Hi, we need one machine that fills and caps oral-liquid vials, for small syrup makers who do it by hand today. I'm planning on 60 a year, and building one should cost us about €16,000 with labour. We cut, fold, weld and machine metal. There's no budget for moulds or castings, and we don't lay out our own circuit boards.

The daily job is 10 ml glass vials, 20 mm across and 68 mm high, with a 16 mm neck and a 20 mm screw cap. It should do at least 1,000 an hour with one operator, who loads and unloads, so let 40 vials wait at the entry. Other doses run from 6 to 90 ml, within 2 per cent. Some customers will later want bottles up to 110 mm tall. Swapping parts for those is fine, but the working heights must reset without taking anything off. Cap torque has to be settable from 0.5 to 2.5 N m. A jammed vial should stop the machine, not break. Caps come down a chute from a bowl feeder that the customer buys separately. It needs a 230 V outlet, 0.5 A.

It should hold 40 litres of syrup and carry up to 65 kg of it. Everything the syrup touches gets flushed with water at 80 °C, and the outside is wiped down every day. Rooms are 15 to 35 °C. Vials travel at 850 mm above the floor, to suit the customers' tables and labellers. Keep it inside 2.4 by 2.0 m and 1.9 m high, and under 500 kg empty, because it gets rolled into place over uneven floors. They have single-phase 230 V, 1.5 kW at most, and air at 0.6 MPa.

The designer's answer:

A thousand vials an hour leaves 3.6 s for each. That is slow enough for one nozzle and one capping head, provided they work at the same time on different vials. The loads are modest: up to 65 kg of syrup held high up, and the cap torque goes up to 2.5 N m. The hard parts are holding a slim glass vial while it is capped, and cleaning.

**Moving the vials**

A straight lane with stops at each station is the simplest layout, but every stop has to find its vial again. A wheel with pockets places the vial once and keeps it. I choose twelve pockets on a 235 mm radius, which puts them 122 mm apart.

The conveyors could run straight through. The vial would then turn only 180 degrees, with five pockets between entry and exit. The height carriages are 130 mm wide, more than one pocket pitch, so the heads would crowd. With the conveyors at right angles the vial turns 270 degrees and passes eight pockets. Filling, cap placing, the cap check and capping each get their own, and the heads come in from different sides. The conveyor ends are also 1.9 m apart instead of 2.7 m, which suits one operator.

The wheel is routed from 30 mm acetal, which needs no mould and is kind to glass. Acetal grows about 0.6 mm on this radius over 25 K, so the vial gets 1 mm of room to the outer guide. One post fixes the guide. The other five stand in slots, so it keeps its radius.

A servo could step the wheel, but it needs a drive and tuning, and must hold position by current. A bought cam indexer locks the wheel mechanically in its dwell and runs from a plain 0.37 kW worm gear motor, which suits the cost aim. Its step takes 0.64 s. The wheel's inertia, about 0.25 kg m², times a peak of 7 rad/s² is under 2 N m; with friction I allow 5. A ball-detent clutch slips at 15 N m, which is 15 / 0.235 = 64 N on a jammed vial, and a switch sees it trip.

A pointed finger holds back the queue while the wheel steps. At the exit a fixed acetal stripper with a 45 degree face turns out any vial that the chain leaves behind.

**Dosing**

Filling by time depends on viscosity, and a hose pump's dose drifts as the hose wears. A piston measures volume. With a 40 mm bore, 8 mm of stroke is 10 ml and 80 mm is 100 ml. An air cylinder of 50 mm bore drives it, cheaper than a servo since the air is there anyway. A stop screw in the cylinder's tail sets the dose from 5 to 100 ml, reached through a hatch in the left panel. Two per cent of 10 ml is 0.16 mm of piston travel, or 38 degrees of the 1.5 mm pitch screw; at 6 ml it is only 0.10 mm, or 23 degrees.

At 0.6 MPa the cylinder pushes 1,180 N, so a blocked nozzle sees 1,180 / 1,257 mm² = 0.94 MPa. Even the barrel's thinnest wall, 2.5 mm under its seal's groove, sees only 0.94 × 20 / 2.5 = 7.5 MPa. The hose is rated at 1 MPa, so the regulator must not go above 0.6. As anyone can turn its knob, the pump's valve has a regulator of its own on the valve island inside the cabinet, preset to 0.6 and sealed.

The piston is PTFE, 0.4 mm smaller than the barrel. From 20 to 80 °C it grows about 0.3 mm, so the hot flush doesn't seize it. A three-way plug valve joins the barrel to the hopper or to the nozzle. Check valves would be cheaper, but thick syrup makes them close late. Wetted metal is 316, hard-chromed on the valve plug, and the outlet and the hose barb are welded on so that no wetted thread holds syrup. The 380 mm hopper holds about 45 litres. A narrower one would put its rim higher.

The needle is 7 mm outside and goes 16 mm into a 12 mm neck. Ten millilitres in 0.6 s through its 5 mm bore is 0.85 m/s.

**Capping**

A shuttle takes one cap from a tube magazine, and a suction cup on a spring plunger sets it on the neck. The capping head then comes down under its own weight, about 70 N by estimate, so air never presses it onto a vial. Air only lifts it: 691 mm² at 0.6 MPa gives 415 N.

The spindle has a 100 W gear motor and a magnetic slip clutch that sets 0.5 to 2.5 N m. Four jaws grip the cap, closed by a 32 mm air piston with a 15 degree cone. At 0.6 MPa it pushes 480 N, about 370 N after its springs and seal. With a friction of 0.1 in the cone I estimate 170 N at each pad. On the cap's 10 mm radius the four hold 2.0 N m at a pad friction of 0.3 and 2.7 N m at 0.4, which has to be tested.

The vial must resist the same torque, so a padded vee is pushed against it. A 20 mm cylinder would push with 188 N at 0.6 MPa, which holds only about 1.6 N m on a 20 mm vial. I take a 32 mm cylinder, whose valve has a sealed regulator preset to 0.4 MPa: 804 mm² × 0.4 = 322 N. The pads carry 420 N between them and the pocket 322 N; with friction of 0.5 and 0.2 that holds (420 × 0.5 + 322 × 0.2) × 0.01 = 2.7 N m. The harder push loads the glass more, and whether the glass bears it has to be tested.

**Heights, frame and conveyors**

Filler and placer each ride on two 20 mm rods with a Tr20 × 4 screw and a handwheel. The thread's lead angle is 4 degrees, so it stays put. The capper's rods slide in a base under the table, moved by a screw that a spanner turns. All three rise 100 mm.

The frame is welded 304 tube. The table is 20 mm aluminium, about 85 kg; in steel it would be nearly 250 kg, half the mass limit. A 1.5 mm stainless cover bedded in sealant takes the spills. Dowels locate the wheel column and the stations. On an uneven floor three castors may carry everything, and two of them, at opposite corners, nearly all of it: 500 / 2 = 250 kg each, so I buy 250 kg ones. Bumps and an off-centre load add to that, so stronger ones have to replace them.

The conveyors are laser-cut sides with bought acetal chain and 90 W gear motors. Polyethylene strips slide onto aluminium profiles and have one screw each, so they can grow. Sixty machines justify sawing, laser-cutting, turning and milling, and the clamps and stand feet that would need moulds are bought. The hopper's spun cone has to be bought in too.

Controls are bought units on rails in a shallow box at the front. Air tubes and leads rise through four bushes in the table and loop to the moving heads.

**Building and cleaning**

The frame and box are welded first, then the index drive is lowered in and the table bolted on. Column, conveyors and guide follow, then the filler and placer, built aside. The capper's rod lock is screwed down with its rod already clamped, so it takes its place from the rod. For cleaning, with the heads raised, two screws free the wheel, thumb nuts free the guide, and sanitary clamps free the hopper.

**Check against the brief**

- Output: my time budget is 2.74 s a vial, 1,310 an hour. To be tested with thick syrup.
- Entry queue: met, about 45 vials for the 40 asked; the rails alone cover 882 mm of chain, or 44.
- Dose range: met, 5 to 100 ml. The 2 per cent: to be tested.
- Bottles to 110 mm: the height reset is met, with 100 mm of travel for 42 needed. The parts to swap are missed: wheel, guide, stripper, gate, chuck, shuttle, magazine and cap-eye parts have to be designed to the customers' bottles and caps and aren't in the model. Nor are rail rods with shorter arms, which are needed since the present ones open the lane by only 1 mm.
- Cap torque: the clutch covers 0.5 to 2.5 N m, though the motor gives more than 2.3 N m only for short peaks. The upper end is just missed, and the grip there is to be tested: by the sums above the clamp holds the 20 mm vial up to 2.7 N m and the jaws hold the cap up to 2.0 or 2.7 N m, and the glass has to bear the clamp's 322 N. If the jaws' pad friction is under 0.37, the chuck needs a larger piston; if the vial slips, the clamp needs pads with more grip. Clutch and motor both end at 2.5 N m, with nothing left for the drag of the spindle's seals, so both must be stronger.
- Jam: the wheel slips at 64 N and stops, but its own mass adds a blow of about 0.25 J. Whether every vial survives that is to be tested; if not, the wheel has to step more slowly.
- Cap feeder: met, with chute holes and a switched 230 V socket rated 6 A. The chute moves with the placer, so the customer's bowl needs a base that can be raised too. The magazine buffers only 14 caps.
- Syrup: met, about 45 litres, and 65 kg puts at most 160 N on each of the pump's four tie rods, under 2 MPa where 304 yields at about 200; but the rim at 1.71 m calls for a step or a transfer pump. I choose the pump, since a step invites a fall with syrup or 80 °C water in hand. It is made for food at 80 °C and driven by air, which spares the 1.5 kW, and it comes with the machine, though it isn't in the model.
- Hot flush: the piston has the clearance for it; how clean it rinses round the valve plug is to be tested.
- Wiping down: met with a damp cloth; the electrical box's fan openings rule out a hose.
- Room temperature: the wheel has room for 25 K of growth; how warm the electrical box gets at 35 °C is to be tested.
- Vial height: met, 850 mm; the plate at the exit lies 2 mm lower.
- Size: met without the enclosure, 2.17 by 1.78 by 1.71 m; the enclosure has to stay inside 2.4 by 2.0 by 1.9 m.
- Mass: 450 kg by estimate without the enclosure and the transfer pump; to be weighed.
- Supply: met; 650 W of motor output, a 120 W control supply and 115 W for the cap feeder make 885 W, which leaves 615 W for losses; at 60 per cent efficiency the motors lose 430 W, and the control supply some 20 W. Air is used at 0.6 MPa.
- Cost: not costed, so the €16,000 isn't shown; parts and labour have to be priced before release. The air-driven dosing pump, the cam indexer and the absence of moulds serve it; the enclosure and the transfer pump add to it.

The main weakness is that there is no guard round the wheel and heads. The machine must stand behind an interlocked enclosure before anyone runs it. That enclosure is part of the machine: its doors have to drop out the safety relay, and with the transfer pump it may weigh only the 500 − 450 = 50 kg that are left.

Still to be drawn, and needed before release, are the stronger castors, capper clutch and capper motor, the transfer pump and the enclosure, with its doors and its openings for vials, caps and syrup. The vial clamp's push has to be tried on glass by then too.

design.py (build123d, millimetres) builds the pieces and their assembly, and ends with product, the parts list, where each made piece names the folder of its shop programs. Its other words: bodies: what moves as one, the first standing still; joins: how the copies of a body hold; joints: a tree, each at 0 in the pose drawn; stops: copies that meet at the end of a range; couples: gears, screws, belts and cables; followers: pushed along until they touch; springs: their two ends; cables: drawn only; order: each copy with the way it comes from, and how far; show: about six seconds of the product at work; carries: the load of its use; yearly: how many are made in a year; spec: the ratings, loads, sizes and flows of such a product; drives: what moves each axis; tools: tool points with their payload. Part 1 of 6:

FILE: design.py
"""Rotary monoblock that fills and caps oral-liquid vials: a twelve-pocket star wheel between two slat conveyors."""

import math
from itertools import accumulate, product as pairs

from build123d import *


UP, DOWN, RIGHT, LEFT, BACK, FRONT = (0, 0, 1), (0, 0, -1), (1, 0, 0), (-1, 0, 0), (0, 1, 0), (0, -1, 0)
STANDING = (Align.CENTER, Align.CENTER, Align.MIN)
CLEAR = {3: 3.4, 4: 4.5, 5: 5.5, 6: 6.6, 8: 9, 10: 11, 12: 13.5}  # ISO 273, medium
PITCH = {3: 0.5, 4: 0.7, 5: 0.8, 6: 1, 8: 1.25, 10: 1.5, 12: 1.75, 16: 2, 20: 1.5, 22: 1.5}
FINE = {10: 1.25, 16: 1.5}  # rod ends of air cylinders, ISO 4395
BEARINGS = {6001: (12, 28, 8, 17.1), 6002: (15, 32, 9, 20.4), 6205: (25, 52, 15, 33.6)}  # bore, outside, width, inner ring


def both(size):
    return (-size, size)


def grid(xs, ys, zs=0):
    """Every combination of the given coordinates."""
    return list(pairs(*(v if isinstance(v, (tuple, list)) else (v,) for v in (xs, ys, zs))))


def polar(radius, angle, z=0):
    return (radius * math.cos(math.radians(angle)), radius * math.sin(math.radians(angle)), z)


def ring(radius, z=0, count=4, start=45):
    return [polar(radius, start + k * 360 / count, z) for k in range(count)]


def level(points, z):
    return [(p[0], p[1], z) for p in points]


# Cabinet
CABINET_W, CABINET_D, CORNER_R, FLOOR_GAP = 1400, 1070, 65, 100
SKIN = 1.5
EDGE_BREAK = 0.3  # on the cut edges that a hand meets
TABLE = 645
TABLE_T, TABLE_LIP = 20, 15  # thickness
FRAME_TOP = TABLE - SKIN - TABLE_T
RIM_T, RIM_H, RIM_Z = 5, 26, 628
TUBE, TUBE_WALL, TUBE_R, SILL_H = 40, 3, 4, 80  # frame tubes
CORNER_X, CORNER_Y = CABINET_W / 2 - CORNER_R, CABINET_D / 2 - CORNER_R
RAIL_OUT = CORNER_R - SKIN
GUSSET_T, GUSSET_X, GUSSET_Y = 8, 210, 80
FOOT_IN = 25
CASTOR_AT, CASTOR_HOLES = (-155, -28), (30, 20)
CASTOR_W, CASTOR_CHEEK, CASTOR_AXLE = 36, 4, 12  # heavy castors: on an uneven floor three of them carry the machine
TABLE_BOLTS = [(-180, -30, 0), (-30, -55, 0)]
COVER_LAP = 12
PANEL_Z = (128, 620)
PANEL_SCREW_Z, SIDE_SCREWS, REAR_SCREWS = (160, 600), both(420), (-580, 0, 580)
ANGLE, ANGLE_T = 50, 5
FRL_Y, FRL_Z, FRL_OUT, FRL_PITCH = -337, 470, 50, 58
BACKER_T = 3

# Electrical box
BOX_W, BOX_H, BOX_D, BOX_Z = 1230, 445, 140, 380
BOX_FACE = -CABINET_D / 2 - BOX_D
OPENING_W, OPENING_H, DOOR_GAP, DOOR_D = 1150, 380, 2.5, 15
DOOR_W, DOOR_H = (OPENING_W - 3 * DOOR_GAP) / 2, OPENING_H - 2 * DOOR_GAP
HINGE_X, HINGE_Z, HINGE_HOLES, HINGE_T = OPENING_W / 2 - DOOR_GAP / 2, 120, (15, 13), 5
PULL_X, PULL_W, PULL_H = 42, 26, 106
CATCH_X, CATCH_BACK, KEEPER_Y, MAGNET_D = 100, 32, 171, 20  # a catch below and a magnet above hold each door on its seal
REBATE, REBATE_LAP, DOOR_SEAL_W, DOOR_SEAL_T = 19, 9, 8, 6  # the doors' edges squeeze the sponge by a third
CLEAR_W, CLEAR_H, TAB_W, TAB_Y = OPENING_W - 2 * REBATE_LAP, OPENING_H - 2 * REBATE_LAP, 28, KEEPER_Y - 13
WEEP_D, WEEP_X = 7, 450
FAN_Z, FAN_HOLES, ISOLATOR_Z, ISOLATOR_HOLES, GLAND_Z = 480, 35.75, 283, 24, 195
CLINCH_HOLE, SMALL_CLINCH_HOLE, RIVET_NUT_HOLE, STANDOFF_HOLE, STANDOFF_H = 6.4, 5.4, 7.1, 7.1, 10
DEVICE_PLATE, DEVICE_PLATE_T, DEVICE_STUDS = (1100, 356), 2, grid((-530, 0, 530), both(168))
DIN_ROWS, DUCT_ROWS, DIN_LENGTH, DIN_SCREWS = (12, -140), (135,), 960, (-465, -155, 155, 465)  # the inverter has 38 of air above it and 60 below
BOX_PORTS = [(x, BOX_Z - 100) for x in both(250)]  # cable ways into the cabinet
GROMMET_D, DUCT_PITCH, TERMINAL_X = 40, 40, 380
# Width, height, depth and place along the upper rail
DEVICES = {"Breaker": (36, 85, 70, 440), "Contactor": (45, 80, 85, 360), "Inverter": (72, 140, 100, 280), "Speed controller": (45, 100, 85, 200), "Capper driver": (35, 120, 90, 40),
           "Power supply": (40, 125, 100, -40), "Safety relay": (23, 100, 100, -120), "PLC": (150, 90, 80, -240), "Relay bank": (100, 80, 60, -400)}

# Star wheel
WHEEL_AT = (-30, -10)
POCKETS, PITCH_R, POCKET_W = 12, 235, 20.5  # a vial at the bottom of its pocket stands on the pitch circle
WHEEL_D, WHEEL_Z, WHEEL_T = 486, 860, 30
WHEEL_TOP = WHEEL_Z + WHEEL_T
DISC_D, DISC_T, DISC_BOLTS, WHEEL_BORE = 180, 8, grid(both(45), 0), 60
VIAL_ROOM = 1  # between pocket and guide: 0.2 for the glass, 0.2 for the guide's place, 0.6 for the wheel's growth over 25 K
GUIDE_IN, GUIDE_OUT, GUIDE_END, GUIDE_LUG = 245 + VIAL_ROOM, 290, 24, 295
GUIDE_POST_R, GUIDE_FIXED, GUIDE_SLIDING, GUIDE_GROWTH = 270, 60, (232, 196, 160, 110, 16), 2  # one post locates the guide; on the others it keeps its radius and grows along its length
GUIDE_POSTS = [polar(GUIDE_POST_R, a) for a in (GUIDE_FIXED, *GUIDE_SLIDING)]
GUIDE_SPIGOT_D, GUIDE_SPIGOT_L, GUIDE_PILOT_D = 14, 20, 10
CAP_EYE_R, CAP_EYE_ANGLE, EYE_RAISE, EYE_H, EYE_LENS, EYE_HOLES = 268, 90, 20, 22, 12, grid(0, both(10))
VIAL_EYE_R, VIAL_BEAM = 262, (240, 135)  # the beam passes through a vial's neck before the filler, and leaves the wheel between two pockets
BRACKET_W, BRACKET_T, BRACKET_H, BRACKET_HOLES, BRACKET_SLOT = 32, 2, 44, both(10), (17, 31)
BRACKET_FOOT, FOOT_HOLE_Y, BRACKET_SWING = 24, 14, 2.5  # it swings 7 deg either way
BARREL_EYE_L, BARREL_EYE_NOSE, REFLECTOR, REFLECTOR_T, REFLECTOR_UP = 50, 9, 24, 3, 23
PLACE_ANGLE, CAP_ANGLE = 150, 30
BELT = 850
SLIDE_T, SLIDE_IN, SLIDE_OUT, SLIDE_END = 4, 205, 300, 43
RAMP_DROP, RAMP_ANGLE = 1, 15  # the slide plate's edge lies under the infeed chain's top
VIAL_D, VIAL_H, NECK_D, CAP_H, CAP_T = 20, 68, 16, 14, 2
VIAL_BEAM_Z = BELT + VIAL_H - 9  # where the neck's wall is upright
COLUMN_D, COLUMN_H, COLUMN_BOLTS, CAP_BOLTS = 100, 180, ring(40), ring(38)
COLUMN_TOP = TABLE + COLUMN_H
DOWEL_L, DOWEL_OUT, DOWEL_DEEP, DOWEL_SEAT, DOWEL_FIT = 24, 10, 14, 5.98, 6.02  # two dowels put the wheel's column and each station on the table
DOWEL_SLOT_W, DOWEL_SLOT_L = 6.04, 2  # the second dowel stands in a slot that points at the first, so their distance is free
COLUMN_DOWELS, BASE_DOWELS = grid(both(40), 0), [(-28, -30, 0), (28, 30, 0)]
SHAFT_D, SHAFT_END, SHAFT_Z, SHAFT_TOP = 30, 25, 462, 884
KEY_W, KEY_H, KEY_L, KEY_SUNK, KEY_Z = 8, 7, 36, 4, (484, 858)  # DIN 6885
KEY_SEAT, KEY_WAY = KEY_W - 0.02, KEY_W + 0.01  # P9 in the shaft, JS9 in the hub

# Index drive
DRIVE_Z, DRIVE_T = FLOOR_GAP + SILL_H, 10
DRIVE_TOP = DRIVE_Z + DRIVE_T
DRIVE_X, DRIVE_Y, DRIVE_BOLTS = 260, (-310, 210), grid(both(235), (-280, 180))
CAM_Y, CAM_Z, CAMSHAFT_D, INDEXER_H = 80, 82, 25, 162
INDEXER_BOLTS, TURRET_BOLTS = grid(both(75), (-65, 145)), ring(48)
REDUCER_X, REDUCER_W, RISER_T = 165, 86, 20
REDUCER_BOLTS = grid((REDUCER_X - 30, REDUCER_X + 30), (CAM_Y - 40, CAM_Y + 40))
TIMING_X, SWITCH_Y, SWITCH_FOOT = (-125, -160), 140, 22
INDEXER_TOP = INDEXER_H - 8
TRIP_RING_R, TRIP_RING_Z, TRIP_RING_T = 41, 236, 6  # the switch ring of the overload clutch
TRIP_SWITCH, TRIP_SWITCH_L, TRIP_GAP, TRIP_HOLES = 8, 59, 1, (41, 55)  # a trip draws the ring 2 down, out of the switch's range of 2
TRIP_NOSE_Y, TRIP_Y, TRIP_Z = TRIP_RING_R - TRIP_SWITCH, 93, TRIP_RING_Z + TRIP_RING_T / 2 + TRIP_GAP + TRIP_SWITCH / 2
TRIP_SCREWS = grid(TRIP_SWITCH / 2 + SWITCH_FOOT, (TRIP_Y - 10, TRIP_Y + 10), INDEXER_TOP)
ISLAND_AT, ISLAND_BOLTS, VALVES, VALVE_PITCH = (-60, -255), grid(both(128), 0), 10, 21

# Conveyors: x runs with the chain from the drive sprocket, the motor is on the right
INFEED_AT, OUTFEED_AT = (WHEEL_AT[0], WHEEL_AT[1] - 200, 0, 90), (1360, WHEEL_AT[1], 0, 0)
INFEED = dict(length=940, spacers=(-135, -480, -830), brackets=(-185, -700), foot=0, stand=-850, rail=(-1000, -58), eye=-135, outer=-1)
OUTFEED = dict(length=1194, spacers=(-980, -565, -150), brackets=(-871, -267), foot=-1139, stand=-148, rail=(-1132, 88), eye=-1045, outer=1)
BEAM_W, SIDE_T, BEAM_Z, BEAM_TOP, OVERHANG = 100, 5, 748, 845, 68
BEAM_IN = BEAM_W / 2 - SIDE_T
CHAIN_W, CHAIN_R, SLAT_T, SLAT_PITCH, SPROCKET_R, SPROCKET_W, TEETH = 82.6, 44, 4, 25.4, 31, 40, 9
AXLE_Z = BELT - CHAIN_R
SPACER, STRIP_Y, STRIP_W, STRIP_T, STRIP_SHORT = 16, 29, 16, 6, 45
RIB_ROOT, RIB_TOP, RIB_H, RIB_PLAY = 7, 10, 3, 0.2  # each polyethylene strip slides on a dovetail and has one screw, so that it grows freely
SPACER_Z, LOW_Z = BELT - SLAT_T - 1.5 * SPACER, BEAM_Z + 6
SADDLE_L, SADDLE_T, SADDLE_SCREWS = 132, 10, both(57)
RETURN_Z, SHOE_W, SHOE_RAMP, SHOE_SCREWS = AXLE_Z - CHAIN_R, 30, 30, grid(both(40), 0)  # the chain comes back on plastic shoes and rollers
SHOE_T, ROLLER_D = RETURN_Z - BEAM_Z - SADDLE_T, 18
HEAD_SCREWS, LEG_AT = grid(both(55), both(22)), grid(both(32), both(32))
FLANGE_SCREWS, FLANGE_T = grid(both(20), both(20)), 11
MOTOR_KEY, MOTOR_KEY_WAY = 5, 5.06  # DIN 6885: an h9 key in a D10 slot, a sliding fit
MOTOR_DROP, MOTOR_SCREWS = 18, grid(both(36.75), both(36.75))  # 90 mm gear head, PCD 104
RAIL_GAP, RAIL_Z, RAIL_H, RAIL_FACE, RAIL_BAR = 23, 868, 20, 6, 5
RAIL_BACK = RAIL_GAP / 2 + RAIL_FACE + RAIL_BAR
RAIL_GROOVE, RAIL_GROOVE_DEEP = (5, 7), 1
LANE_BEAM_Z = BELT + 39  # through the vials' bodies, above the rails
STRIPPER_GAP, STRIPPER_TIP, STRIPPER_STEP, STRIPPER_BAY, STRIPPER_END, BAY_R = 2, 220, 246, 252, 320, 12  # from the wheel's axis
STRIPPER_Z, STRIPPER_T, MOUNT_W, MOUNT_H = BELT + 1, 25, 20, 30
STRIPPER_TOP = STRIPPER_Z + STRIPPER_T
STRIPPER_SCREWS, MOUNT_SCREWS = grid((270, 310), -(BEAM_W + MOUNT_W) / 2), grid((256, 292), 0, STRIPPER_Z - 20)
WHEEL_ON_OUTFEED = WHEEL_AT[0] - OUTFEED_AT[0]
NEAR_RAIL = (WHEEL_ON_OUTFEED + STRIPPER_END + 2, OUTFEED["rail"][1])  # it starts where the stripper ends
BRACKET_Z, BRACKET_SCREWS, ROD_OUT, BLOCK_T = 813, both(21), 59, 16
END_SCREW_X, END_SCREW_Z = 58, (768, 825)
TAKE_UP_SCREWS = grid(26, both(20))
DEAD_NOSE, DEAD_T, DEAD_LAND, DEAD_ANGLE = 15.5, 3, 0.3, 20  # the nose lies 0.5 off the chain and 2 under its top
GATE_STROKE, GATE_DROP, GATE_TIP, GATE_POINT = 10, 34, 5.5, 20  # shut, the point stands 5.5 off the chain's middle, in the nip between two vials that touch
GATE_X = WHEEL_AT[1] - INFEED_AT[1] - PITCH_R - 2.5 * VIAL_D  # between the second and the third vial that wait
QUEUE_CLOSED, QUEUE_PITCH, QUEUE, OUTFEED_PITCH, OUTFEED_VIALS, JUST_LEFT = 6, 34, 21, 82, 13, 290
STAND_D, STAND_WALL, STAND_Z, HEAD_H, HEAD_T = 60, 2, 8, 120, 30
BIPOD_R, BIPOD_Z, BIPOD_SOLE = 245, (124, 208), 82

# Screen
POST_AT, POST_SEAT, POST_BOLTS = (388, -185), 15, grid(both(46), both(31))
SCREEN_BOX, SCREEN_LEAN, SCREEN_AT = (250, 230, 90), 30, (388, -238, 1247)
SCREEN_UP, SCREEN_CUT, SCREEN_SCREWS = 32, (192, 138), grid(both(102), (-18, 82))
BUTTON_X, BUTTON_Y, BACK_T, BACK_SCREWS = 68, -78, 4, grid(both(100), both(104))

# Pump
PUMP_AT = (-540, -325)
CAGE_RODS, CAGE_D, CAGE_Z, CAGE_T = grid(both(92), both(50)), 22, 907, 15
TIE_RODS, VALVE_Z, FLANGE_PLATE_T = grid(both(56), both(28)), 1000, 10
BARREL_BORE, BARREL_D, BARREL_Z, PUMP_STROKE = 40, 60, 832, 80  # 100 ml a stroke
PISTON_L, PISTON_PLAY, INSERT_L, SPIGOT_D, SPIGOT_H = 44, 0.4, 26, 50, 12  # the play lets PTFE warm by 85 K
PISTON_Z = VALVE_Z + SPIGOT_H - 3 - PUMP_STROKE - PISTON_L
JOINT_TOP, JOINT_H = 725, 38  # at both ends of the stroke a finger's 25 mm are left to the barrel and to the table
FLAG_T, FLAG_D, FLAG_H, SWITCH_ROD, SWITCH_ASIDE = 2, 64, 12, CAGE_RODS[1], 15  # the flag is round, so the rod may turn; both switches aim at its axis
STROKE_SWITCH_Z = (JOINT_TOP + FLAG_T - FLAG_H / 2, JOINT_TOP + PUMP_STROKE)  # on a cage rod: fully drawn, and the last 2 mm of any dose
VIAL_STROKE, DOSE_TRAVEL, DOSE_M, DOSE_BOSS, DOSE_NUT_H = 8, 76, 16, 22, 8  # 8 mm is 10 ml; the stop screw sets 5 to 100 ml
HATCH_AT, HATCH, HATCH_LAP = (-PUMP_AT[1], 420), (200, 220), 22  # on the left panel, before the stop screw
VALVE_D, VALVE_H, VALVE_FLAT, OUTLET_FLAT, NECK_H = 85, 90, 34, 38, 65
PLUG_D, PORT_D, PLUG_DEEP = 36, 14, 56
VALVE_BOLTS, COVER_SCREWS, ACTUATOR_SCREWS = ring(36.5), grid(both(18), both(30)), ring(18)
HOPPER_FLANGE, HOPPER_NECK, OUTLET_FLANGE, OUTLET_NECK, GASKET_T, OUTLET_L = 64, 51, 50.5, 25, 1.5, 34  # ISO 2852 clamp ferrules
BEAD_D, BEAD_CIRCLE = 3, {HOPPER_FLANGE: 56.5, OUTLET_FLANGE: 43.5}  # the gasket's bead and its groove, ISO 2852
FERRULE_Z, FERRULE_H = VALVE_Z + VALVE_H + NECK_H + GASKET_T, 25
HOPPER_D, HOPPER_T, CONE_H, CONE_LIP, HOPPER_H, RIM_WIRE = 380, 1.5, 218, 10, 305, 6

# Height columns: x points at the station
FILL_AT, PLACE_AT = (-520, WHEEL_AT[1], 0, 0), (-275, 255, 0, -90)
ROD_D, ROD_PLAY, ROD_Y, ROD_SEAT, HEIGHT_TRAVEL, LEAD = 20, 0.04, 45, 4, 100, 4
BASE_T, BASE_BOLTS, TOP_T = 15, grid(both(36), both(60)), 15
BLOCK_BACK, BLOCK_FRONT, BLOCK_W, BLOCK_H = -35, 56, 130, 90
BLOCK_TOP_SCREWS, BLOCK_FACE_Y, BLOCK_FACE_Z = grid(both(26), both(22)), (-52, 12), (15, 75)
NUT_SCREWS, BUSH_D, BUSH_L = ring(20.5), 26, 30
FILL_BLOCK_Z, PLACE_BLOCK_Z, ARM_PLATE_T = 835, 945, 15
FILL_ARM_Z = FILL_BLOCK_Z + BLOCK_H
FILL_TOP, PLACE_TOP = FILL_ARM_Z + ARM_PLATE_T + HEIGHT_TRAVEL, PLACE_BLOCK_Z + BLOCK_H + HEIGHT_TRAVEL
DIAL_H = 15
SPLASH_W, SPLASH_Z, SPLASH_T, SPLASH_SCREWS = 68, (-65, 162), 2, grid(both(24), (25, 65))
PLATE_T = 12
NOZZLE_X = WHEEL_AT[0] - PITCH_R - FILL_AT[0]
RISER_X, RISER_W, RISER_H, RISER_SCREWS = NOZZLE_X - 44, 20, 172, both(15)
NOZZLE_SHELF_Z = FILL_ARM_Z + ARM_PLATE_T + RISER_H
NOZZLE_STROKE, NOZZLE_TOP, NOZZLE_L, NEEDLE_L, NEEDLE_D, NEEDLE_SEAT = 50, 1062, 60, 50, 7, 8  # lowered, the needle is 16 inside the neck and 11 above the dose
PICK_AT = polar(PITCH_R + VIAL_ROOM / 2, PLACE_ANGLE)
PICK_X, PICK_Y = PLACE_AT[1] - WHEEL_AT[1] - PICK_AT[1], WHEEL_AT[0] + PICK_AT[0] - PLACE_AT[0]
FACE_W, FACE_Z, CHEEK_T, CHEEK_L, CHEEK_Z, FACE_SPACER = 172, (937, 1133), 8, 70, 1005, 25  # raised, the head leaves 25 round the handwheel's rim
FACE_BACK = BLOCK_FRONT + FACE_SPACER
FACE_X = FACE_BACK + PLATE_T / 2
WINDOW_AT, WINDOW, SIGHT_AT, SIGHT_D = (50, 965), [(-21, 0), (21, 0), (21, 34), (0, 55), (-21, 34)], (54, 951, 0), 18
UPPER_SCREWS, LOWER_SCREWS, CHEEK_SCREWS = (-55, 0, 55), (-45, 12), (1040, 1110)
PLACE_STROKE, SHUTTLE_STROKE, SHUTTLE_W, SHUTTLE_H, TRACK_END = 50, 60, 28, 18, -105
MAGAZINE_Y, MAGAZINE_SCREWS, MAGAZINE_H, MAGAZINE_D = PICK_Y - SHUTTLE_STROKE, grid(both(22), both(20)), 36, 25
CAP_LEVEL_Y, CAP_LEVEL_Z = MAGAZINE_Y - MAGAZINE_D / 2 - 9, FACE_Z[1] - EYE_RAISE - EYE_LENS  # an eye runs the feeder whenever the twelfth cap is missing
CHUTE_SCREWS = grid((PICK_X - 18, PICK_X + 18), MAGAZINE_Y)
CAP_LOOSE = 4  # a cap rests this high on the start of its thread until the capper runs it down
PICK_Z = BELT + VIAL_H + CAP_T + CAP_LOOSE + 2 + PLACE_STROKE  # the head lets go 2 above that, and presses on nothing
PICK_TOUCH = PICK_Z - FACE_Z[0] - SHUTTLE_H  # here the cup meets a cap in the shuttle; the plunger takes the rest of the stroke
PLUNGER_STROKE, PLUNGER_L, SUCKER_D, SUCKER_H, HOLDER_W, HOLDER_H = 32, 48, 15, 10, 14, 10
PLACER_X, PLACER_REACH, PICK_ARM_T = PICK_X - 29, 9, 8  # the plunger rises beside the cylinder

# Capper: x points from the spindle to the rods; it stands lowered on a cap
CAPPER_AT = (WHEEL_AT[0] + polar(PITCH_R, CAP_ANGLE)[0], WHEEL_AT[1] + polar(PITCH_R, CAP_ANGLE)[1], 0, 60)
LIFT_X, LIFT_Y, LIFT_STROKE, TIE_Z = 165, 95, 50, 1148
LIFT_RODS, LIFT_SPARE = grid(0, both(LIFT_Y)), 3  # stroke that is left when the chuck rests on a cap
LIFT_UP = LIFT_STROKE - LIFT_SPARE
CAPPER_BOLTS, CAPPER_BASE_Z = grid(both(28), both(60)), FRAME_TOP - BLOCK_H  # for the height, the rods slide in a base under the table
FOOT_BAR_Z = CAPPER_BASE_Z - HEIGHT_TRAVEL - TOP_T
LOCK_H, LOCK_Z, LOCK_SCREWS = 36, 24, grid(0, both(24))
YOKE_Z, YOKE_T, PILLAR_X, PILLAR_SCREWS, HEAD_Z = 950, 15, 88, both(11), 1072
BUSHING_SCREWS, BUSHING_L = ring(21.5), (42, 80)  # LMF20 in front
HOUSING_D, HOUSING_H, HOUSING_SCREWS, SLEEVE_L = 62, 62, ring(23), 36
MOTOR_POSTS, MOTOR_POST_H, GEARBOX_SCREWS, SLIP_H = grid(both(34), both(34)), 62, ring(26, start=0), 50
CHUCK_Z, CHUCK_D, CHUCK_H, CHUCK_FLATS, CHUCK_BORE, CHUCK_STROKE = BELT + VIAL_H + CAP_T - CAP_H, 52, 60, 40, 32, 5
CHUCK_SCREWS, CUP_T, NOSE_PITCH = ring(22), 16, 1.25
CHUCK_GRIP, TOE_R, TOE_Z, TOE_LEAN = 3.1, 12.45, 7.5, 3.2  # the pads lie flat on a cap after this much of the stroke
PAD_L, PAD_T = 9, 1.5
JAW_T, JAW_PIVOT, JAW_PIN, JAW_SEAT = 5, (15, 24), 4, 3.98
CLAMP_Z, CLAMP_STROKE, PLATE_DROP, PLATE_SCREWS, CYLINDER_PLATE_T = 881, 20, 15, both(21), 5
CLAMP_GRIP, CLAMP_SCREWS, PUSHER_W, PUSHER_H, VEE = 17, both(30), 20, 16, 50  # the pads meet a vial 3 mm before the end of the stroke
CLAMP_BORE, CLAMP_MPA = 32, 0.4  # 322 N hold a 20 mm vial against 2.7 N m

# Square air cylinders by bore: side, hole pitch, screw, rod, rod thread
CYLINDERS = {16: (29, 20, 4, 6, 5), 20: (36, 26, 4, 8, 6), 32: (45, 34, 5, 12, 10), 50: (64, 48, 6, 20, 16)}
CYLINDER_ENDS = 32
TABLE_BUSHES, BUSH_HOLE, BUSH_H, BUSH_DEEP = {"fill": (-430, -110), "place": (-440, 200), "capper": (60, 330), "front": (110, -110)}, 50, 15, 20


def place(x=0, y=0, z=0, turn=0):
    return Location((x, y, z), (0, 0, turn))


def facing(point, way, x_dir=None):
    """A place whose z points along way."""
    return Location(Plane(point, x_dir=x_dir or (BACK if abs(way[0]) > 0.9 else Vector(RIGHT) - Vector(way) * way[0]), z_dir=way))


def moved(frame, points):
    return [tuple((frame * Pos(*p)).position) for p in points]


def turned(frame, way):
    return tuple((frame * Pos(*way)).position - frame.position)


def corners(points, z=0):
    """Points given from the centre of a cabinet corner, at all four corners."""
    return [(sx * (CORNER_X + p[0]), sy * (CORNER_Y + p[1]), z) for sx, sy in pairs((-1, 1), repeat=2) for p in points]


def hole(d, points, way, depth):
    with Locations(*[facing(p, way) for p in points]):
        Cylinder(d / 2, depth, align=STANDING, mode=Mode.SUBTRACT)


def boss(d, points, way, height):
    with Locations(*[facing(p, way) for p in points]):
        Cylinder(d / 2, height, align=STANDING)


def countersunk(m, points, way, depth):
    """Clearance holes for ISO 10642 screws."""
    hole(CLEAR[m], points, way, depth)
    with Locations(*[facing(p, way) for p in points]):
        Cone(1.12 * m, CLEAR[m] / 2, 1.12 * m - CLEAR[m] / 2, align=STANDING, mode=Mode.SUBTRACT)


def seat(d, points, way, depth, lead=0.5):
    """Bores with a lead-in chamfer."""
    hole(d, points, way, depth)
    with Locations(*[facing(p, way) for p in points]):
        Cone(d / 2 + lead, d / 2, lead, align=STANDING, mode=Mode.SUBTRACT)


def block(xs, ys, zs, mode=Mode.ADD):
    with Locations((min(xs), min(ys), min(zs))):
        Box(*(abs(b - a) for a, b in (xs, ys, zs)), align=Align.MIN, mode=mode)


def notch(xs, ys, zs):
    block(xs, ys, zs, Mode.SUBTRACT)


def outline(points, radius=0, plane=Plane.XY):
    """A face through points; a third number is that corner's own radius."""
    face = Face(Wire.make_polygon([(p[0], p[1], 0) for p in points]))
    for p in points:
        if r := p[2] if len(p) > 2 else radius:
            face = face.fillet_2d(r, [face.vertices().sort_by_distance((p[0], p[1], 0))[0]])
    return plane * face


def slab(points, thickness, radius=0, plane=Plane.XY, mode=Mode.ADD):
    extrude(outline(points, radius, plane), thickness, dir=plane.z_dir, mode=mode)


def oblong(xs, ys):
    return [(xs[0], ys[0]), (xs[1], ys[0]), (xs[1], ys[1]), (xs[0], ys[1])]


def slotted(width, length, spots, depth):
    """Round-ended slots along the x of each place, cut along its z; length lies between the centres of the ends."""
    with Locations(*spots):
        Box(length, width, depth, align=STANDING, mode=Mode.SUBTRACT)
        with GridLocations(length, 0, 2, 1):
            Cylinder(width / 2, depth, align=STANDING, mode=Mode.SUBTRACT)


def slot_ends(dowels):
    """Centres of the ends of the second dowel's slot."""
    first, second = (Vector(p) for p in dowels)
    return [second + (second - first).normalized() * half for half in both(DOWEL_SLOT_L / 2)]


def dowel_seats(dowels, way, depth):
    """A reamed hole that locates a piece, and a slot that keeps it from turning."""
    near, far = slot_ends(dowels)
    hole(DOWEL_FIT, dowels[:1], way, depth)
    slotted(DOWEL_SLOT_W, DOWEL_SLOT_L, [facing(dowels[1], way, far - near)], depth)


def break_edges(*rims):
    chamfer([edge for rim in rims for edge in rim.edges()], EDGE_BREAK)


def break_plate():
    """Every edge that both faces of a flat plate have so far."""
    break_edges(*faces().filter_by(Plane.XY))


def symmetric(half):
    """A section from its half on the +x side."""
    return half + [(-x, y) for x, y in half[::-1]]


def mirrored(half):
    """An outline from its half on the +y side, given toward +x."""
    return [(p[0], -p[1], *p[2:]) for p in half] + half[::-1]


def lathe(profile, edge=0.5, mode=Mode.ADD):
    """Revolves (radius, z) points about z, with the square outside corners chamfered."""
    points, cut = [Vector(r, 0, z) for r, z in profile], []
    sense = sum(a.cross(b).Y for a, b in zip(points, points[1:] + points[:1]))
    for a, b, c in zip(points[-1:] + points, points, points[1:] + points[:1]):
        u, v = b - a, c - b
        square = edge and b.X > 0 and u.cross(v).Y * sense > 0 and abs(u.dot(v)) < 1e-6 and min(u.length, v.length) > 2.4 * edge
        cut += [b - u.normalized() * edge, b + v.normalized() * edge] if square else [b]
    revolve(Face(Wire.make_polygon(cut)), Axis.Z, mode=mode)


def stud(m, shoulder, tip, pitch=None):
    """Profile of a male thread from its shoulder to its tip, with a relief of two pitches."""
    pitch = pitch or PITCH[m]
    relief, root = shoulder + math.copysign(max(2 * pitch, 2), tip - shoulder), m / 2 - 0.75 * pitch
    return [(root, shoulder), (root, relief), (m / 2, relief), (m / 2, tip)]


def folded(points, t, plane, length):
    """Sheet along outside corners that turn left, bent at a radius of one thickness."""
    path = [Vector(*p) for p in points]
    normals = [Vector(UP).cross(b - a).normalized() * t for a, b in zip(path, path[1:])]
    inner = [p + a + b for p, a, b in zip(path, [Vector()] + normals, normals + [Vector()])]
    bent = [0] + [1] * (len(path) - 2) + [0]
    section = [(p.X, p.Y, 2 * t * k) for p, k in zip(path, bent)] + [(p.X, p.Y, t * k) for p, k in zip(inner, bent)][::-1]
    extrude(outline(section, plane=plane), length / 2, both=True)


def tray(w, h, depth, t=SKIN):
    """A sheet with four edges folded up; the corners close to 0.3 for welding."""
    folded([(-h / 2, depth), (-h / 2, 0), (h / 2, 0), (h / 2, depth)], t, Plane.YZ, w - 4 * t)
    folded([(-w / 2, depth), (-w / 2, 0), (w / 2, 0), (w / 2, depth)], t, Plane.XZ, h - 4 * t)
    for s in (-1, 1):
        block(both(w / 2 - t), (s * h / 2, s * (h / 2 - t)), (2 * t, depth))
        block((s * w / 2, s * (w / 2 - t)), both(h / 2 - t - 0.3), (2 * t, depth))


def threads(m, points, way, depth, male=False, pitch=None):
    return [{"male": male, "d": m, "pitch": pitch or PITCH[m], "from": list(p), "to": list(Vector(p) + Vector(way) * depth)} for p in points]


def tap(listed):
    for t in listed:
        run = Vector(*t["to"]) - Vector(*t["from"])
        (boss if t["male"] else hole)(t["d"], [tuple(t["from"])], tuple(run.normalized()), run.length)


def pillar(d, length, lower, upper):
    """A round post, tapped at both ends."""
    deep = [min(3 * m, length / 2 - 4) for m in (lower, upper)]
    with BuildPart() as part:
        lathe([(0, deep[0]), (lower / 2, deep[0]), (lower / 2, 0), (d / 2, 0), (d / 2, length), (upper / 2, length), (upper / 2, length - deep[1]), (0, length - deep[1])])
    return part.part


def bush(bore, d, length, edge=0.5):
    with BuildPart() as part:
        lathe([(bore / 2, 0), (d / 2, 0), (d / 2, length), (bore / 2, length)], edge)
    return part.part


# Standard parts
def hexagon(flats, z, height, mode=Mode.ADD):
    slab([polar(flats / math.sqrt(3), a)[:2] for a in range(0, 360, 60)], height, plane=Plane.XY.offset(z), mode=mode)


SOCKET = {3: 2.5, 4: 3, 5: 4, 6: 5, 8: 6, 10: 8}
SPANNER = {4: 7, 5: 8, 6: 10, 8: 13, 10: 16, 12: 18, 16: 24}


def make_cap_screw(m, length):
    with BuildPart() as part:
        boss({3: 5.5, 4: 7, 5: 8.5, 6: 10, 8: 13, 10: 16}[m], [(0, 0, 0)], UP, m)
        boss(m, [(0, 0, 0)], DOWN, length)
        hexagon(SOCKET[m], 0.45 * m, m, Mode.SUBTRACT)
    return part.part


def make_button_screw(m, length):
    r, h = {4: 3.8, 5: 4.75, 6: 5.25, 8: 7}[m], 0.55 * m
    with BuildPart() as part:
        lathe([(0, -length), (m / 2, -length), (m / 2, 0), (r, 0), (r, 0.15 * h), (0.8 * r, 0.62 * h), (0.45 * r, h), (0, h)], 0)
        hexagon(0.6 * m, 0.35 * h, h, Mode.SUBTRACT)
    return part.part


def make_sunk_screw(m, length):
    with BuildPart() as part:
        lathe([(0, -length), (m / 2, -length), (m / 2, -0.62 * m), (1.12 * m, 0), (0, 0)], 0)
        hexagon(0.6 * m, -0.4 * m, m, Mode.SUBTRACT)
    return part.part


def make_hex_screw(m, length):
    with BuildPart() as part:
        hexagon(SPANNER[m], 0, 0.66 * m)
        boss(m, [(0, 0, 0)], DOWN, length)
    return part.part


def make_set_screw(m, length):
    with BuildPart() as part:
        lathe([(0, -length), (m / 2 - 0.6, -length), (m / 2, 0.6 - length), (m / 2, 0), (0, 0)], 0)
        hexagon(m / 2, -0.39 * length, length, Mode.SUBTRACT)
    return part.part


def nut(m, height):
    with BuildPart() as part:
        hexagon(SPANNER[m], 0, height)
        hole(m, [(0, 0, 0)], UP, height)
    return part.part


def lock_nut():
    with BuildPart() as part:
        hexagon(SPANNER[8], 0, 6.8)
        boss(12, [(0, 0, 6.8)], UP, 2.4)
        hole(8, [(0, 0, 0)], UP, 9.2)
    return part.part


def pad(width):
    with BuildPart() as part:
        Box(PAD_L, width, PAD_T, align=STANDING)
    return part.part


def knurled_nut(m):
    with BuildPart() as part:
        lathe([(m / 2, 0), (m, 0), (m, 1.3 * m), (2 * m, 1.3 * m), (2 * m, 2.3 * m), (m / 2, 2.3 * m)], 0)
    return part.part


def inner_ring(number):
    bore, _, width, shoulder = BEARINGS[number]
    return bush(bore, shoulder, width, 0.3)


def outer_ring(number):
    _, d, width, shoulder = BEARINGS[number]
    return bush(shoulder + 0.1, d, width, 0.3)


def o_ring(bore, cord):
    with BuildPart() as part:
        Torus((bore + cord) / 2, cord / 2)
    return part.part


def rod(d, length, way=UP):
    with BuildPart() as part:
        boss(d, [(0, 0, 0)], way, length)
    return part.part


def cylinder_holes(bore, z=0):
    """The fixing holes in use: all four on the large cylinders, two across on the small."""
    holes = grid(both(CYLINDERS[bore][1] / 2), both(CYLINDERS[bore][1] / 2), z)
    return holes if bore > 20 else holes[::3]


def cylinder_taps(bore, stroke):
    m = CYLINDERS[bore][2]
    return threads(m, cylinder_holes(bore), DOWN, 12) + threads(m, cylinder_holes(bore, -stroke - CYLINDER_ENDS), UP, 12)


def cylinder_ports(bore, stroke):
    """Mouths of the two push-in throttles, rod end first."""
    return grid(CYLINDERS[bore][0] / 2 + 18, 0, (-8, 8 - stroke - CYLINDER_ENDS))


def air_cylinder(bore, stroke, switches=True):
    """Barrel with two throttles and two reed switches; the rod leaves at z = 0."""
    side, _, _, rod_d, _ = CYLINDERS[bore]
    length = stroke + CYLINDER_ENDS
    with BuildPart() as part:
        slab(oblong(both(side / 2), both(side / 2)), length, 3, Plane.XY.offset(-length))
        boss(11, cylinder_ports(bore, stroke), LEFT, 18)
        for z in (-22, 4 - length) if switches else ():
            block(both(2.5), (side / 2, side / 2 + 3), (z, z + 18))
        hole(bore, [(0, 0, -12)], DOWN, stroke + 12)
        hole(rod_d + 0.1, [(0, 0, 0)], DOWN, 12)
        tap(cylinder_taps(bore, stroke))
    return part.part


def rod_thread(bore, reach, length):
    m = CYLINDERS[bore][4]
    return threads(m, [(0, 0, reach)], UP, length, True, FINE.get(m))


def air_rod(bore, stroke, reach, length):
    """Piston and rod, drawn in; the rod's shoulder stands reach beyond the barrel."""
    with BuildPart() as part:
        boss(bore - 0.1, [(0, 0, -stroke - 24)], UP, 12)
        boss(CYLINDERS[bore][3], [(0, 0, reach)], DOWN, reach + stroke + 12)
        tap(rod_thread(bore, reach, length))
    return part.part


# Cabinet
def frame_tube(length, height, screws=(), z=0):
    """A rail along x; the rivet nuts for the panels sit in its -y wall."""
    with BuildPart() as part:
        with BuildSketch(Plane.YZ):
            RectangleRounded(TUBE, height, TUBE_R)
            RectangleRounded(TUBE - 2 * TUBE_WALL, height - 2 * TUBE_WALL, TUBE_R - TUBE_WALL, mode=Mode.SUBTRACT)
        extrude(amount=length / 2, both=True)
        if screws:
            hole(RIVET_NUT_HOLE, grid(screws, -TUBE / 2, z), BACK, TUBE_WALL)
    return part.part


def make_long_sill():
    return frame_tube(2 * CORNER_X, SILL_H, REAR_SCREWS, PANEL_SCREW_Z[0] - FLOOR_GAP - SILL_H / 2)


def make_short_sill():
    return frame_tube(2 * CORNER_Y, SILL_H, SIDE_SCREWS, PANEL_SCREW_Z[0] - FLOOR_GAP - SILL_H / 2)


def make_long_rail():
    return frame_tube(2 * CORNER_X, TUBE, REAR_SCREWS, PANEL_SCREW_Z[1] - FRAME_TOP + TUBE / 2)


def make_short_rail():
    return frame_tube(2 * CORNER_Y, TUBE, SIDE_SCREWS, PANEL_SCREW_Z[1] - FRAME_TOP + TUBE / 2)


def make_corner_post():
    return frame_tube(FRAME_TOP - FLOOR_GAP - 2 * GUSSET_T, TUBE)


def make_cross_angle():
    with BuildPart() as part:
        half = CORNER_Y + RAIL_OUT - TUBE
        block((0, ANGLE), both(half), (0, ANGLE_T))
        block((0, ANGLE_T), both(half), (0, ANGLE))
        hole(CLEAR[8], grid(ANGLE / 2, [WHEEL_AT[1] + p[1] for p in DRIVE_BOLTS[:2]]), UP, ANGLE_T)
    return part.part


def gusset():
    """Corner plate between two rails, from the centre of the corner's radius."""
    inner, outer = RAIL_OUT - TUBE, RAIL_OUT - 0.5
    slab([(-GUSSET_X, -GUSSET_Y, 20), (inner, -GUSSET_Y), (inner, 0), (0, 0), (0, inner), (-GUSSET_X, inner)], GUSSET_T)
    Cylinder(outer, GUSSET_T, 90, align=Align.MIN)


CASTOR_SCREWS = moved(Pos(*CASTOR_AT), grid(both(CASTOR_HOLES[0]), both(CASTOR_HOLES[1])))


def make_foot_plate():
    with BuildPart() as part:
        gusset()
        hole(17.5, [(FOOT_IN, FOOT_IN, 0)], UP, GUSSET_T)
        hole(8, CASTOR_SCREWS, UP, GUSSET_T)
    return part.part


def make_top_gusset():
    with BuildPart() as part:
        gusset()
        hole(CLEAR[10], TABLE_BOLTS + [(FOOT_IN, FOOT_IN, 0)], UP, GUSSET_T)
    return part.part


def corner_cover_blank():
    slab([(CORNER_R, -COVER_LAP), (CORNER_R, CORNER_R, CORNER_R), (-COVER_LAP, CORNER_R), (-COVER_LAP, RAIL_OUT), (RAIL_OUT, RAIL_OUT, RAIL_OUT), (RAIL_OUT, -COVER_LAP)], FRAME_TOP - FLOOR_GAP)


def make_corner_cover():
    with BuildPart() as part:
        corner_cover_blank()
        upright = [part.edges().filter_by(Axis.Z).sort_by_distance(p)[0] for p in ((CORNER_R, -COVER_LAP, 0), (-COVER_LAP, CORNER_R, 0))]
        lower = part.edges().group_by(Axis.Z)[0].filter_by(lambda edge: edge.distance_to((0, 0, 0)) > CORNER_R - SKIN / 2)
        break_edges(*upright, *lower)  # on the outside; the table hides the upper edge
    return part.part


def panel(half, screws, opening=None):
    """A flat skin; y is the height above the floor."""
    slab(oblong(both(half - COVER_LAP - 2), PANEL_Z), SKIN, 2)
    if opening:
        slab(opening, SKIN, 15, mode=Mode.SUBTRACT)
    break_plate()
    if screws:
        hole(CLEAR[5], grid(screws, PANEL_SCREW_Z), UP, SKIN)


FRL_SCREWS = grid((FRL_Y - 18, FRL_Y + 18), FRL_Z + 25)


HATCH_SCREWS = moved(Pos(*HATCH_AT), grid(*(both((size + HATCH_LAP) / 2) for size in HATCH)))


def hatch_outline(lap):
    return oblong(*((at - size / 2 - lap, at + size / 2 + lap) for at, size in zip(HATCH_AT, HATCH)))


def make_left_panel():
    with BuildPart() as part:
        panel(CORNER_Y, SIDE_SCREWS, hatch_outline(0))
        hole(CLINCH_HOLE, HATCH_SCREWS, UP, SKIN)
    return part.part


def make_dose_hatch():
    with BuildPart() as part:
        slab(hatch_outline(HATCH_LAP), SKIN, 10)
        break_plate()
        hole(CLEAR[5], HATCH_SCREWS, UP, SKIN)
    return part.part


def make_right_panel():
    with BuildPart() as part:
        panel(CORNER_Y, SIDE_SCREWS)
        hole(CLEAR[5], FRL_SCREWS, UP, SKIN)
        hole(14, [(FRL_Y + FRL_PITCH + 42, FRL_Z, 0)], UP, SKIN)  # air tube
    return part.part


def make_air_unit_backer():
    with BuildPart() as part:
        y, z = FRL_Y, FRL_SCREWS[0][1]
        slab(oblong((y - 70, y + 70), (z - 50, z + 50)), BACKER_T, 5)
        hole(CLEAR[5], FRL_SCREWS, UP, BACKER_T)
    return part.part


def make_rear_panel():
    with BuildPart() as part:
        panel(CORNER_X, REAR_SCREWS)
    return part.part


def make_front_panel():
    with BuildPart() as part:
        panel(CORNER_X, ())
        hole(STANDOFF_HOLE, moved(Pos(0, BOX_Z), DEVICE_STUDS), UP, SKIN)
        hole(GROMMET_D + 10, level(BOX_PORTS, 0), UP, SKIN)
    return part.part


CAPPER_FOOT = place(*CAPPER_AT) * Pos(LIFT_X, 0)
TABLE_DOWELS = moved(place(*WHEEL_AT), COLUMN_DOWELS) + moved(place(*FILL_AT), BASE_DOWELS) + moved(place(*PLACE_AT), BASE_DOWELS)


def table_holes(cover):
    """What the table carries. In the plate the screws from above are tapped; the cover clears them."""
    z, t = 0, SKIN if cover else TABLE_T
    wheel, pump = place(*WHEEL_AT), place(*PUMP_AT)
    from_above = [*moved(place(*FILL_AT), BASE_BOLTS), *moved(place(*PLACE_AT), BASE_BOLTS), *moved(place(*POST_AT), POST_BOLTS)]
    from_below = [*moved(wheel, COLUMN_BOLTS), *moved(pump, CAGE_RODS), *moved(place(*INFEED_AT) * Pos(INFEED["foot"], 0), LEG_AT), *moved(place(*OUTFEED_AT) * Pos(OUTFEED["foot"], 0), LEG_AT)]
    hole(CLEAR[8] if cover else 8, from_above, UP, t)
    hole(CLEAR[8], from_below, UP, t)
    hole(GUIDE_SPIGOT_D + cover, moved(wheel, GUIDE_POSTS), UP, t)
    hole(CLEAR[6], moved(pump, cylinder_holes(50)), UP, t)
    hole(CLEAR[6] if cover else DOWEL_SEAT, TABLE_DOWELS, UP, t)
    hole(24, moved(CAPPER_FOOT, LIFT_RODS), UP, t)
    hole(SCREW_BUSH_D + cover, moved(CAPPER_FOOT, [(0, 0, z)]), UP, t)
    hole(CLEAR[6] if cover else 6, moved(CAPPER_FOOT * Pos(0, LIFT_Y), LOCK_SCREWS), UP, t)
    hole(30, level([PUMP_AT], z), UP, t)
    hole(40, level([POST_AT], z), UP, t)
    hole(46, level([WHEEL_AT], z), UP, t)
    hole(BUSH_HOLE + cover, level(TABLE_BUSHES.values(), z), UP, t)


TABLE_SIZE = (CABINET_W + 2 * TABLE_LIP, CABINET_D + 2 * TABLE_LIP, CORNER_R + TABLE_LIP)


def make_table_plate():
    with BuildPart() as part:
        with BuildSketch():
            RectangleRounded(*TABLE_SIZE)
        extrude(amount=TABLE_T)
        break_edges(part.faces().sort_by(Axis.Z)[0].outer_wire())  # the rim and the cover hide the upper edge
        table_holes(False)
        hole(10, corners(TABLE_BOLTS), UP, TABLE_T)
        hole(8, moved(CAPPER_FOOT, CAPPER_BOLTS), UP, TABLE_T)
        hole(DOWEL_SEAT, moved(CAPPER_FOOT, BASE_DOWELS), UP, TABLE_T)
    return part.part


def make_table_cover():
    with BuildPart() as part:
        with BuildSketch():
            RectangleRounded(*TABLE_SIZE)
        extrude(amount=SKIN)
        table_holes(True)
    return part.part


def make_table_rim():
    """Half of the green rim; the halves meet in the middle of the short sides."""
    x, y, r = TABLE_SIZE[0] / 2, TABLE_SIZE[1] / 2, TABLE_SIZE[2]
    with BuildPart() as part:
        slab([(x + RIM_T, 0.5), (x + RIM_T, y + RIM_T, r + RIM_T), (-x - RIM_T, y + RIM_T, r + RIM_T), (-x - RIM_T, 0.5), (-x, 0.5), (-x, y, r), (x, y, r), (x, 0.5)], RIM_H)
    return part.part


def make_table_bush():
    with BuildPart() as part:
        lathe([(20, -BUSH_DEEP), (BUSH_HOLE / 2 - 0.4, -BUSH_DEEP), (BUSH_HOLE / 2 - 0.4, 0), (30, 0), (30, BUSH_H), (20, BUSH_H)], 1)
    return part.part


def foot_pad(d):
    with BuildPart() as part:
        lathe([(0, 0), (d / 2, 0), (d / 2, 7), (0.4 * d, 15), (0.22 * d, 24), (0.15 * d, 27), (0, 27)], 1)
    return part.part


def foot_stem(m, height):
    with BuildPart() as part:
        hexagon(m + 3, 27, 9)
        boss(m, [(0, 0, 36)], UP, height - 36)
    return part.part

def make_castor_fork():
    half = CASTOR_W / 2 + 1 + CASTOR_CHEEK
    with BuildPart() as part:
        slab(oblong(both(40), both(30)), 4, 6, Plane.XY.offset(-4))
        boss(50, [(0, 0, -4)], DOWN, 16)
        for y in (CASTOR_CHEEK - half, half):
            slab([(-22, -14), (-18, -40), (14, -72), (32, -72), (32, -50), (16, -14)], CASTOR_CHEEK, 5, Plane.XZ.offset(-y))
        boss(CASTOR_AXLE, [(22, -half, -63)], BACK, 2 * half)
        hole(CLEAR[8], grid(both(CASTOR_HOLES[0]), both(CASTOR_HOLES[1])), DOWN, 4)
    return part.part


def make_castor_wheel():
    with BuildPart() as part:
        lathe([(CASTOR_AXLE / 2, -CASTOR_W / 2), (32.5, -CASTOR_W / 2), (32.5, CASTOR_W / 2), (CASTOR_AXLE / 2, CASTOR_W / 2)], 3)
    return part.part


# Electrical box: x across, y down, z inward from its face
BOX_FRAME = facing((0, BOX_FACE, BOX_Z), BACK)
HINGE_ROWS = [s * HINGE_Z + t * HINGE_HOLES[1] for s, t in pairs((-1, 1), repeat=2)]
FAN_SCREWS = grid(0, (BOX_Z - FAN_Z - FAN_HOLES, BOX_Z - FAN_Z + FAN_HOLES), (BOX_D / 2 - FAN_HOLES, BOX_D / 2 + FAN_HOLES))
ISOLATOR_SCREWS = grid(BOX_W / 2, (BOX_Z - ISOLATOR_Z - ISOLATOR_HOLES, BOX_Z - ISOLATOR_Z + ISOLATOR_HOLES), (BOX_D / 2 - ISOLATOR_HOLES, BOX_D / 2 + ISOLATOR_HOLES))[::3]
GLAND_AT = (BOX_W / 2, BOX_Z - GLAND_Z, BOX_D - 40)
SOCKET_AT = (-BOX_W / 2, *GLAND_AT[1:])  # for the cap feeder
CATCH_SCREWS = grid([s * CATCH_X + t for s in (-1, 1) for t in both(12)], BOX_H / 2, CATCH_BACK)


def box_blank():
    tray(BOX_W, BOX_H, BOX_D)
    slab(oblong(both(OPENING_W / 2), both(OPENING_H / 2)), SKIN, 1, mode=Mode.SUBTRACT)
    hole(CLINCH_HOLE, grid(both(HINGE_X + HINGE_HOLES[0]), HINGE_ROWS), UP, SKIN)
    for s, way in ((1, LEFT), (-1, RIGHT)):
        hole(76, [(s * BOX_W / 2, BOX_Z - FAN_Z, BOX_D / 2)], way, SKIN)
        hole(CLEAR[4], moved(Pos(s * BOX_W / 2, 0), FAN_SCREWS), way, SKIN)
    hole(12, [(BOX_W / 2, BOX_Z - ISOLATOR_Z, BOX_D / 2)], LEFT, SKIN)
    hole(CLEAR[4], ISOLATOR_SCREWS, LEFT, SKIN)
    hole(16.5, [GLAND_AT], LEFT, SKIN)
    hole(16.5, [SOCKET_AT], RIGHT, SKIN)
    hole(CLEAR[4], CATCH_SCREWS, FRONT, SKIN)
    hole(WEEP_D, grid(both(WEEP_X), BOX_H / 2, CATCH_BACK), FRONT, SKIN)
    hole(CLEAR[5], [(BOX_W / 2 - 120, BOX_H / 2, BOX_D / 2)], FRONT, SKIN)  # earth screw


def make_electrical_box():
    with BuildPart() as part:
        box_blank()
        break_edges(part.faces().sort_by(Axis.Z)[0].inner_wires().sort_by(SortBy.LENGTH)[-1])  # round the doors; the corners and the rear edges lie in welds
    return part.part


def make_door_frame():
    """The rebate behind the doors, welded all round the opening: what runs in at a gap runs out again at the sill. y is up."""
    x, y = CLEAR_W / 2, CLEAR_H / 2
    with BuildPart() as part:
        tray(OPENING_W + 2 * SKIN, OPENING_H + 2 * SKIN, REBATE)
        tab = [(CATCH_X + TAB_W / 2, y), (CATCH_X + TAB_W / 2, TAB_Y), (CATCH_X - TAB_W / 2, TAB_Y), (CATCH_X - TAB_W / 2, y)]
        slab(symmetric([(x, -y), (x, y), *tab]), SKIN, 2, mode=Mode.SUBTRACT)
        hole(SMALL_CLINCH_HOLE, grid(both(CATCH_X), KEEPER_Y), UP, SKIN)
    return part.part


def make_door_seal():
    with BuildPart() as part:
        block(both(CLEAR_W / 2 + DOOR_SEAL_W), both(CLEAR_H / 2 + DOOR_SEAL_W), (0, DOOR_SEAL_T))
        notch(both(CLEAR_W / 2), both(CLEAR_H / 2), (0, DOOR_SEAL_T))
    return part.part


def make_meeting_strip():
    """On the left door's edge, it carries the rebate behind the gap between the doors."""
    with BuildPart() as part:
        folded([(0, REBATE - 3), (0, 0), (DOOR_SEAL_W + 4 * SKIN, 0)], SKIN, Plane.YZ, CLEAR_H - 3)
    return part.part


def make_meeting_seal():
    with BuildPart() as part:
        block(both(CLEAR_H / 2), (0, DOOR_SEAL_W), (0, DOOR_SEAL_T))
    return part.part


def make_door_magnet():
    height = REBATE - 2 * SKIN
    with BuildPart() as part:
        lathe([(CLEAR[4] / 2, 0), (MAGNET_D / 2, 0), (MAGNET_D / 2, height), (5, height), (5, height - 1), (CLEAR[4] / 2, height - 1)], 0)
        countersunk(4, [(0, 0, height - 1)], DOWN, height - 1)
    return part.part


DOOR_X = (DOOR_W + DOOR_GAP) / 2


def make_door():
    """The right door; turned over, it is the left."""
    with BuildPart() as part:
        tray(DOOR_W, DOOR_H, DOOR_D)
        hole(CLINCH_HOLE, grid(HINGE_X - HINGE_HOLES[0] - DOOR_X, HINGE_ROWS), UP, SKIN)
        slab(oblong((PULL_X - DOOR_X - PULL_W / 2, PULL_X - DOOR_X + PULL_W / 2), both(PULL_H / 2)), SKIN, 3, mode=Mode.SUBTRACT)
    return part.part


def make_door_keeper():
    with BuildPart() as part:
        slab(oblong(both(20), both(12)), SKIN, 2)
    return part.part


def make_door_catch():
    with BuildPart() as part:
        block(both(20), (0, -58), (CATCH_BACK - 10, CATCH_BACK + 10))
        block(both(20), (-42, -58), (2 * SKIN, CATCH_BACK))
        hole(4, grid(both(12), 0, CATCH_BACK), FRONT, 10)
    return part.part


def make_door_pull():
    w, h = PULL_W / 2 - 0.1, PULL_H / 2 - 0.1
    with BuildPart() as part:
        slab(oblong(both(w + 3), both(h + 3)), 1.5, 5, Plane.XY.offset(-1.5))
        slab(oblong(both(w), both(h)), 13, 3)
        slab([(-w - 0.6, SKIN), (w + 0.6, SKIN), (w, 6), (-w, 6)], 30, plane=Plane.XZ.offset(-15))
        slab(oblong(both(w - 1.5), both(h - 1.5)), 13, 2, Plane.XY.offset(-1.5), Mode.SUBTRACT)
    return part.part


def hinge_leaf(side, knuckles):
    """A leaf on the face z = 0; the pin lies along y."""
    block((side * 5.5, side * 24), both(22.5), (-HINGE_T, 0))
    for y0, y1 in knuckles:
        boss(2 * HINGE_T, [(0, y0, -HINGE_T)], BACK, y1 - y0)
        block((0, side * 6), (y0, y1), (-HINGE_T, 0))
    countersunk(5, grid(side * HINGE_HOLES[0], both(HINGE_HOLES[1]), -HINGE_T), UP, HINGE_T)


def make_hinge_fixed_leaf():
    with BuildPart() as part:
        hinge_leaf(1, [(-22.5, -10), (10, 22.5)])
        boss(4, [(0, -10, -HINGE_T)], BACK, 20)
    return part.part


def make_hinge_door_leaf():
    with BuildPart() as part:
        hinge_leaf(-1, [(-9.9, 9.9)])
        hole(4.1, [(0, -10, -HINGE_T)], BACK, 20)
    return part.part


def clinch_nut(m, shank, body):
    with BuildPart() as part:
        lathe([(m / 2, -0.9), (shank / 2, -0.9), (shank / 2, 0), (body / 2, 0), (body / 2, 2), (m / 2, 2)], 0)
    return part.part


def make_rivet_nut():
    return bush(5, RIVET_NUT_HOLE + 0.04, 11, 0)


def make_earth_stud():
    with BuildPart() as part:
        lathe([(0, 0), (3.25, 0), (3.25, 1), (2.5, 1), (2.5, 12), (0, 12)], 0)
    return part.part


FAN_TAPS = threads(4, grid(both(FAN_HOLES), both(FAN_HOLES)), UP, 25)


def make_fan():
    with BuildPart() as part:
        slab(oblong(both(40), both(40)), 25, 4)
        hole(76, [(0, 0, 0)], UP, 25)
        boss(34, [(0, 0, 2)], UP, 23)
        with Locations((0, 0, 14)), PolarLocations(27, 7):
            Box(24, 16, 1.5, rotation=(35, 0, 0))
        tap(FAN_TAPS)
    return part.part


def make_fan_guard():
    with BuildPart() as part:
        with BuildSketch():
            for r in (38, 31, 24, 17, 10):
                Circle(r + 1)
                Circle(r - 1, mode=Mode.SUBTRACT)
            for angle in (45, -45):
                Rectangle(2 * math.sqrt(2) * FAN_HOLES, 3, rotation=angle)
            with GridLocations(2 * FAN_HOLES, 2 * FAN_HOLES, 2, 2):
                Circle(4.5)
                Circle(CLEAR[4] / 2, mode=Mode.SUBTRACT)
        extrude(amount=2)
    return part.part


ISOLATOR_TAPS = threads(4, grid(both(ISOLATOR_HOLES), both(ISOLATOR_HOLES)), UP, 14)


def make_isolator():
    with BuildPart() as part:
        block(both(30), both(30), (0, 14))
        block(both(24), both(18), (14, 62))
        boss(6, [(0, 0, 0)], DOWN, 11 + SKIN)
        tap(ISOLATOR_TAPS)
    return part.part


def make_isolator_plate():
    with BuildPart() as part:
        slab(oblong(both(36), both(36)), 18, 8)
        hole(16, [(0, 0, 0)], UP, 18)
        hole(24, [(0, 0, 0)], UP, 14)
        hole(CLEAR[4], grid(both(ISOLATOR_HOLES), both(ISOLATOR_HOLES)), UP, 18)
        hole(8, grid(both(ISOLATOR_HOLES), both(ISOLATOR_HOLES), 18), DOWN, 10)
    return part.part


def make_isolator_knob():
    with BuildPart() as part:
        lathe([(0, 11), (12, 11), (12, 14), (8, 14), (8, 18), (30, 18), (29, 23), (0, 23)], 0)
        slab(oblong(both(7), both(28)), 10, 6, Plane.XY.offset(23))
    return part.part


def make_gland():
    with BuildPart() as part:
        lathe([(5, -8), (8, -8), (8, 0), (7.6, 3.5), (7.6, 5.5), (10.6, 5.5), (10.6, 20), (7.6, 25), (5, 25)], 0)
        hexagon(19, 0, 3.5)
        hole(10, [(0, 0, 0)], UP, 4)
    return part.part


def make_feeder_socket():
    with BuildPart() as part:
        lathe([(0, -14), (7, -14), (7, -11), (8, -11), (8, 0), (11, 0), (11, 3), (9, 3), (9, 16), (0, 16)], 0)
        hole(2, ring(4, 16, 3), DOWN, 10)
    return part.part


def make_mains_plug():
    with BuildPart() as part:
        lathe([(0, 0), (7, 0), (9, 22), (18, 34), (18, 52), (0, 52)], 1)
        boss(4.8, ring(9.5, 52, 3, 90), UP, 19)
    return part.part


def grommet(bore, panel_hole):
    r, neck = bore / 2, panel_hole / 2
    with BuildPart() as part:
        lathe([(r, -2), (neck + 2, -2), (neck + 2, 0), (neck, 0), (neck, SKIN), (neck + 2, SKIN), (neck + 2, SKIN + 2), (r, SKIN + 2)], 0)
    return part.part
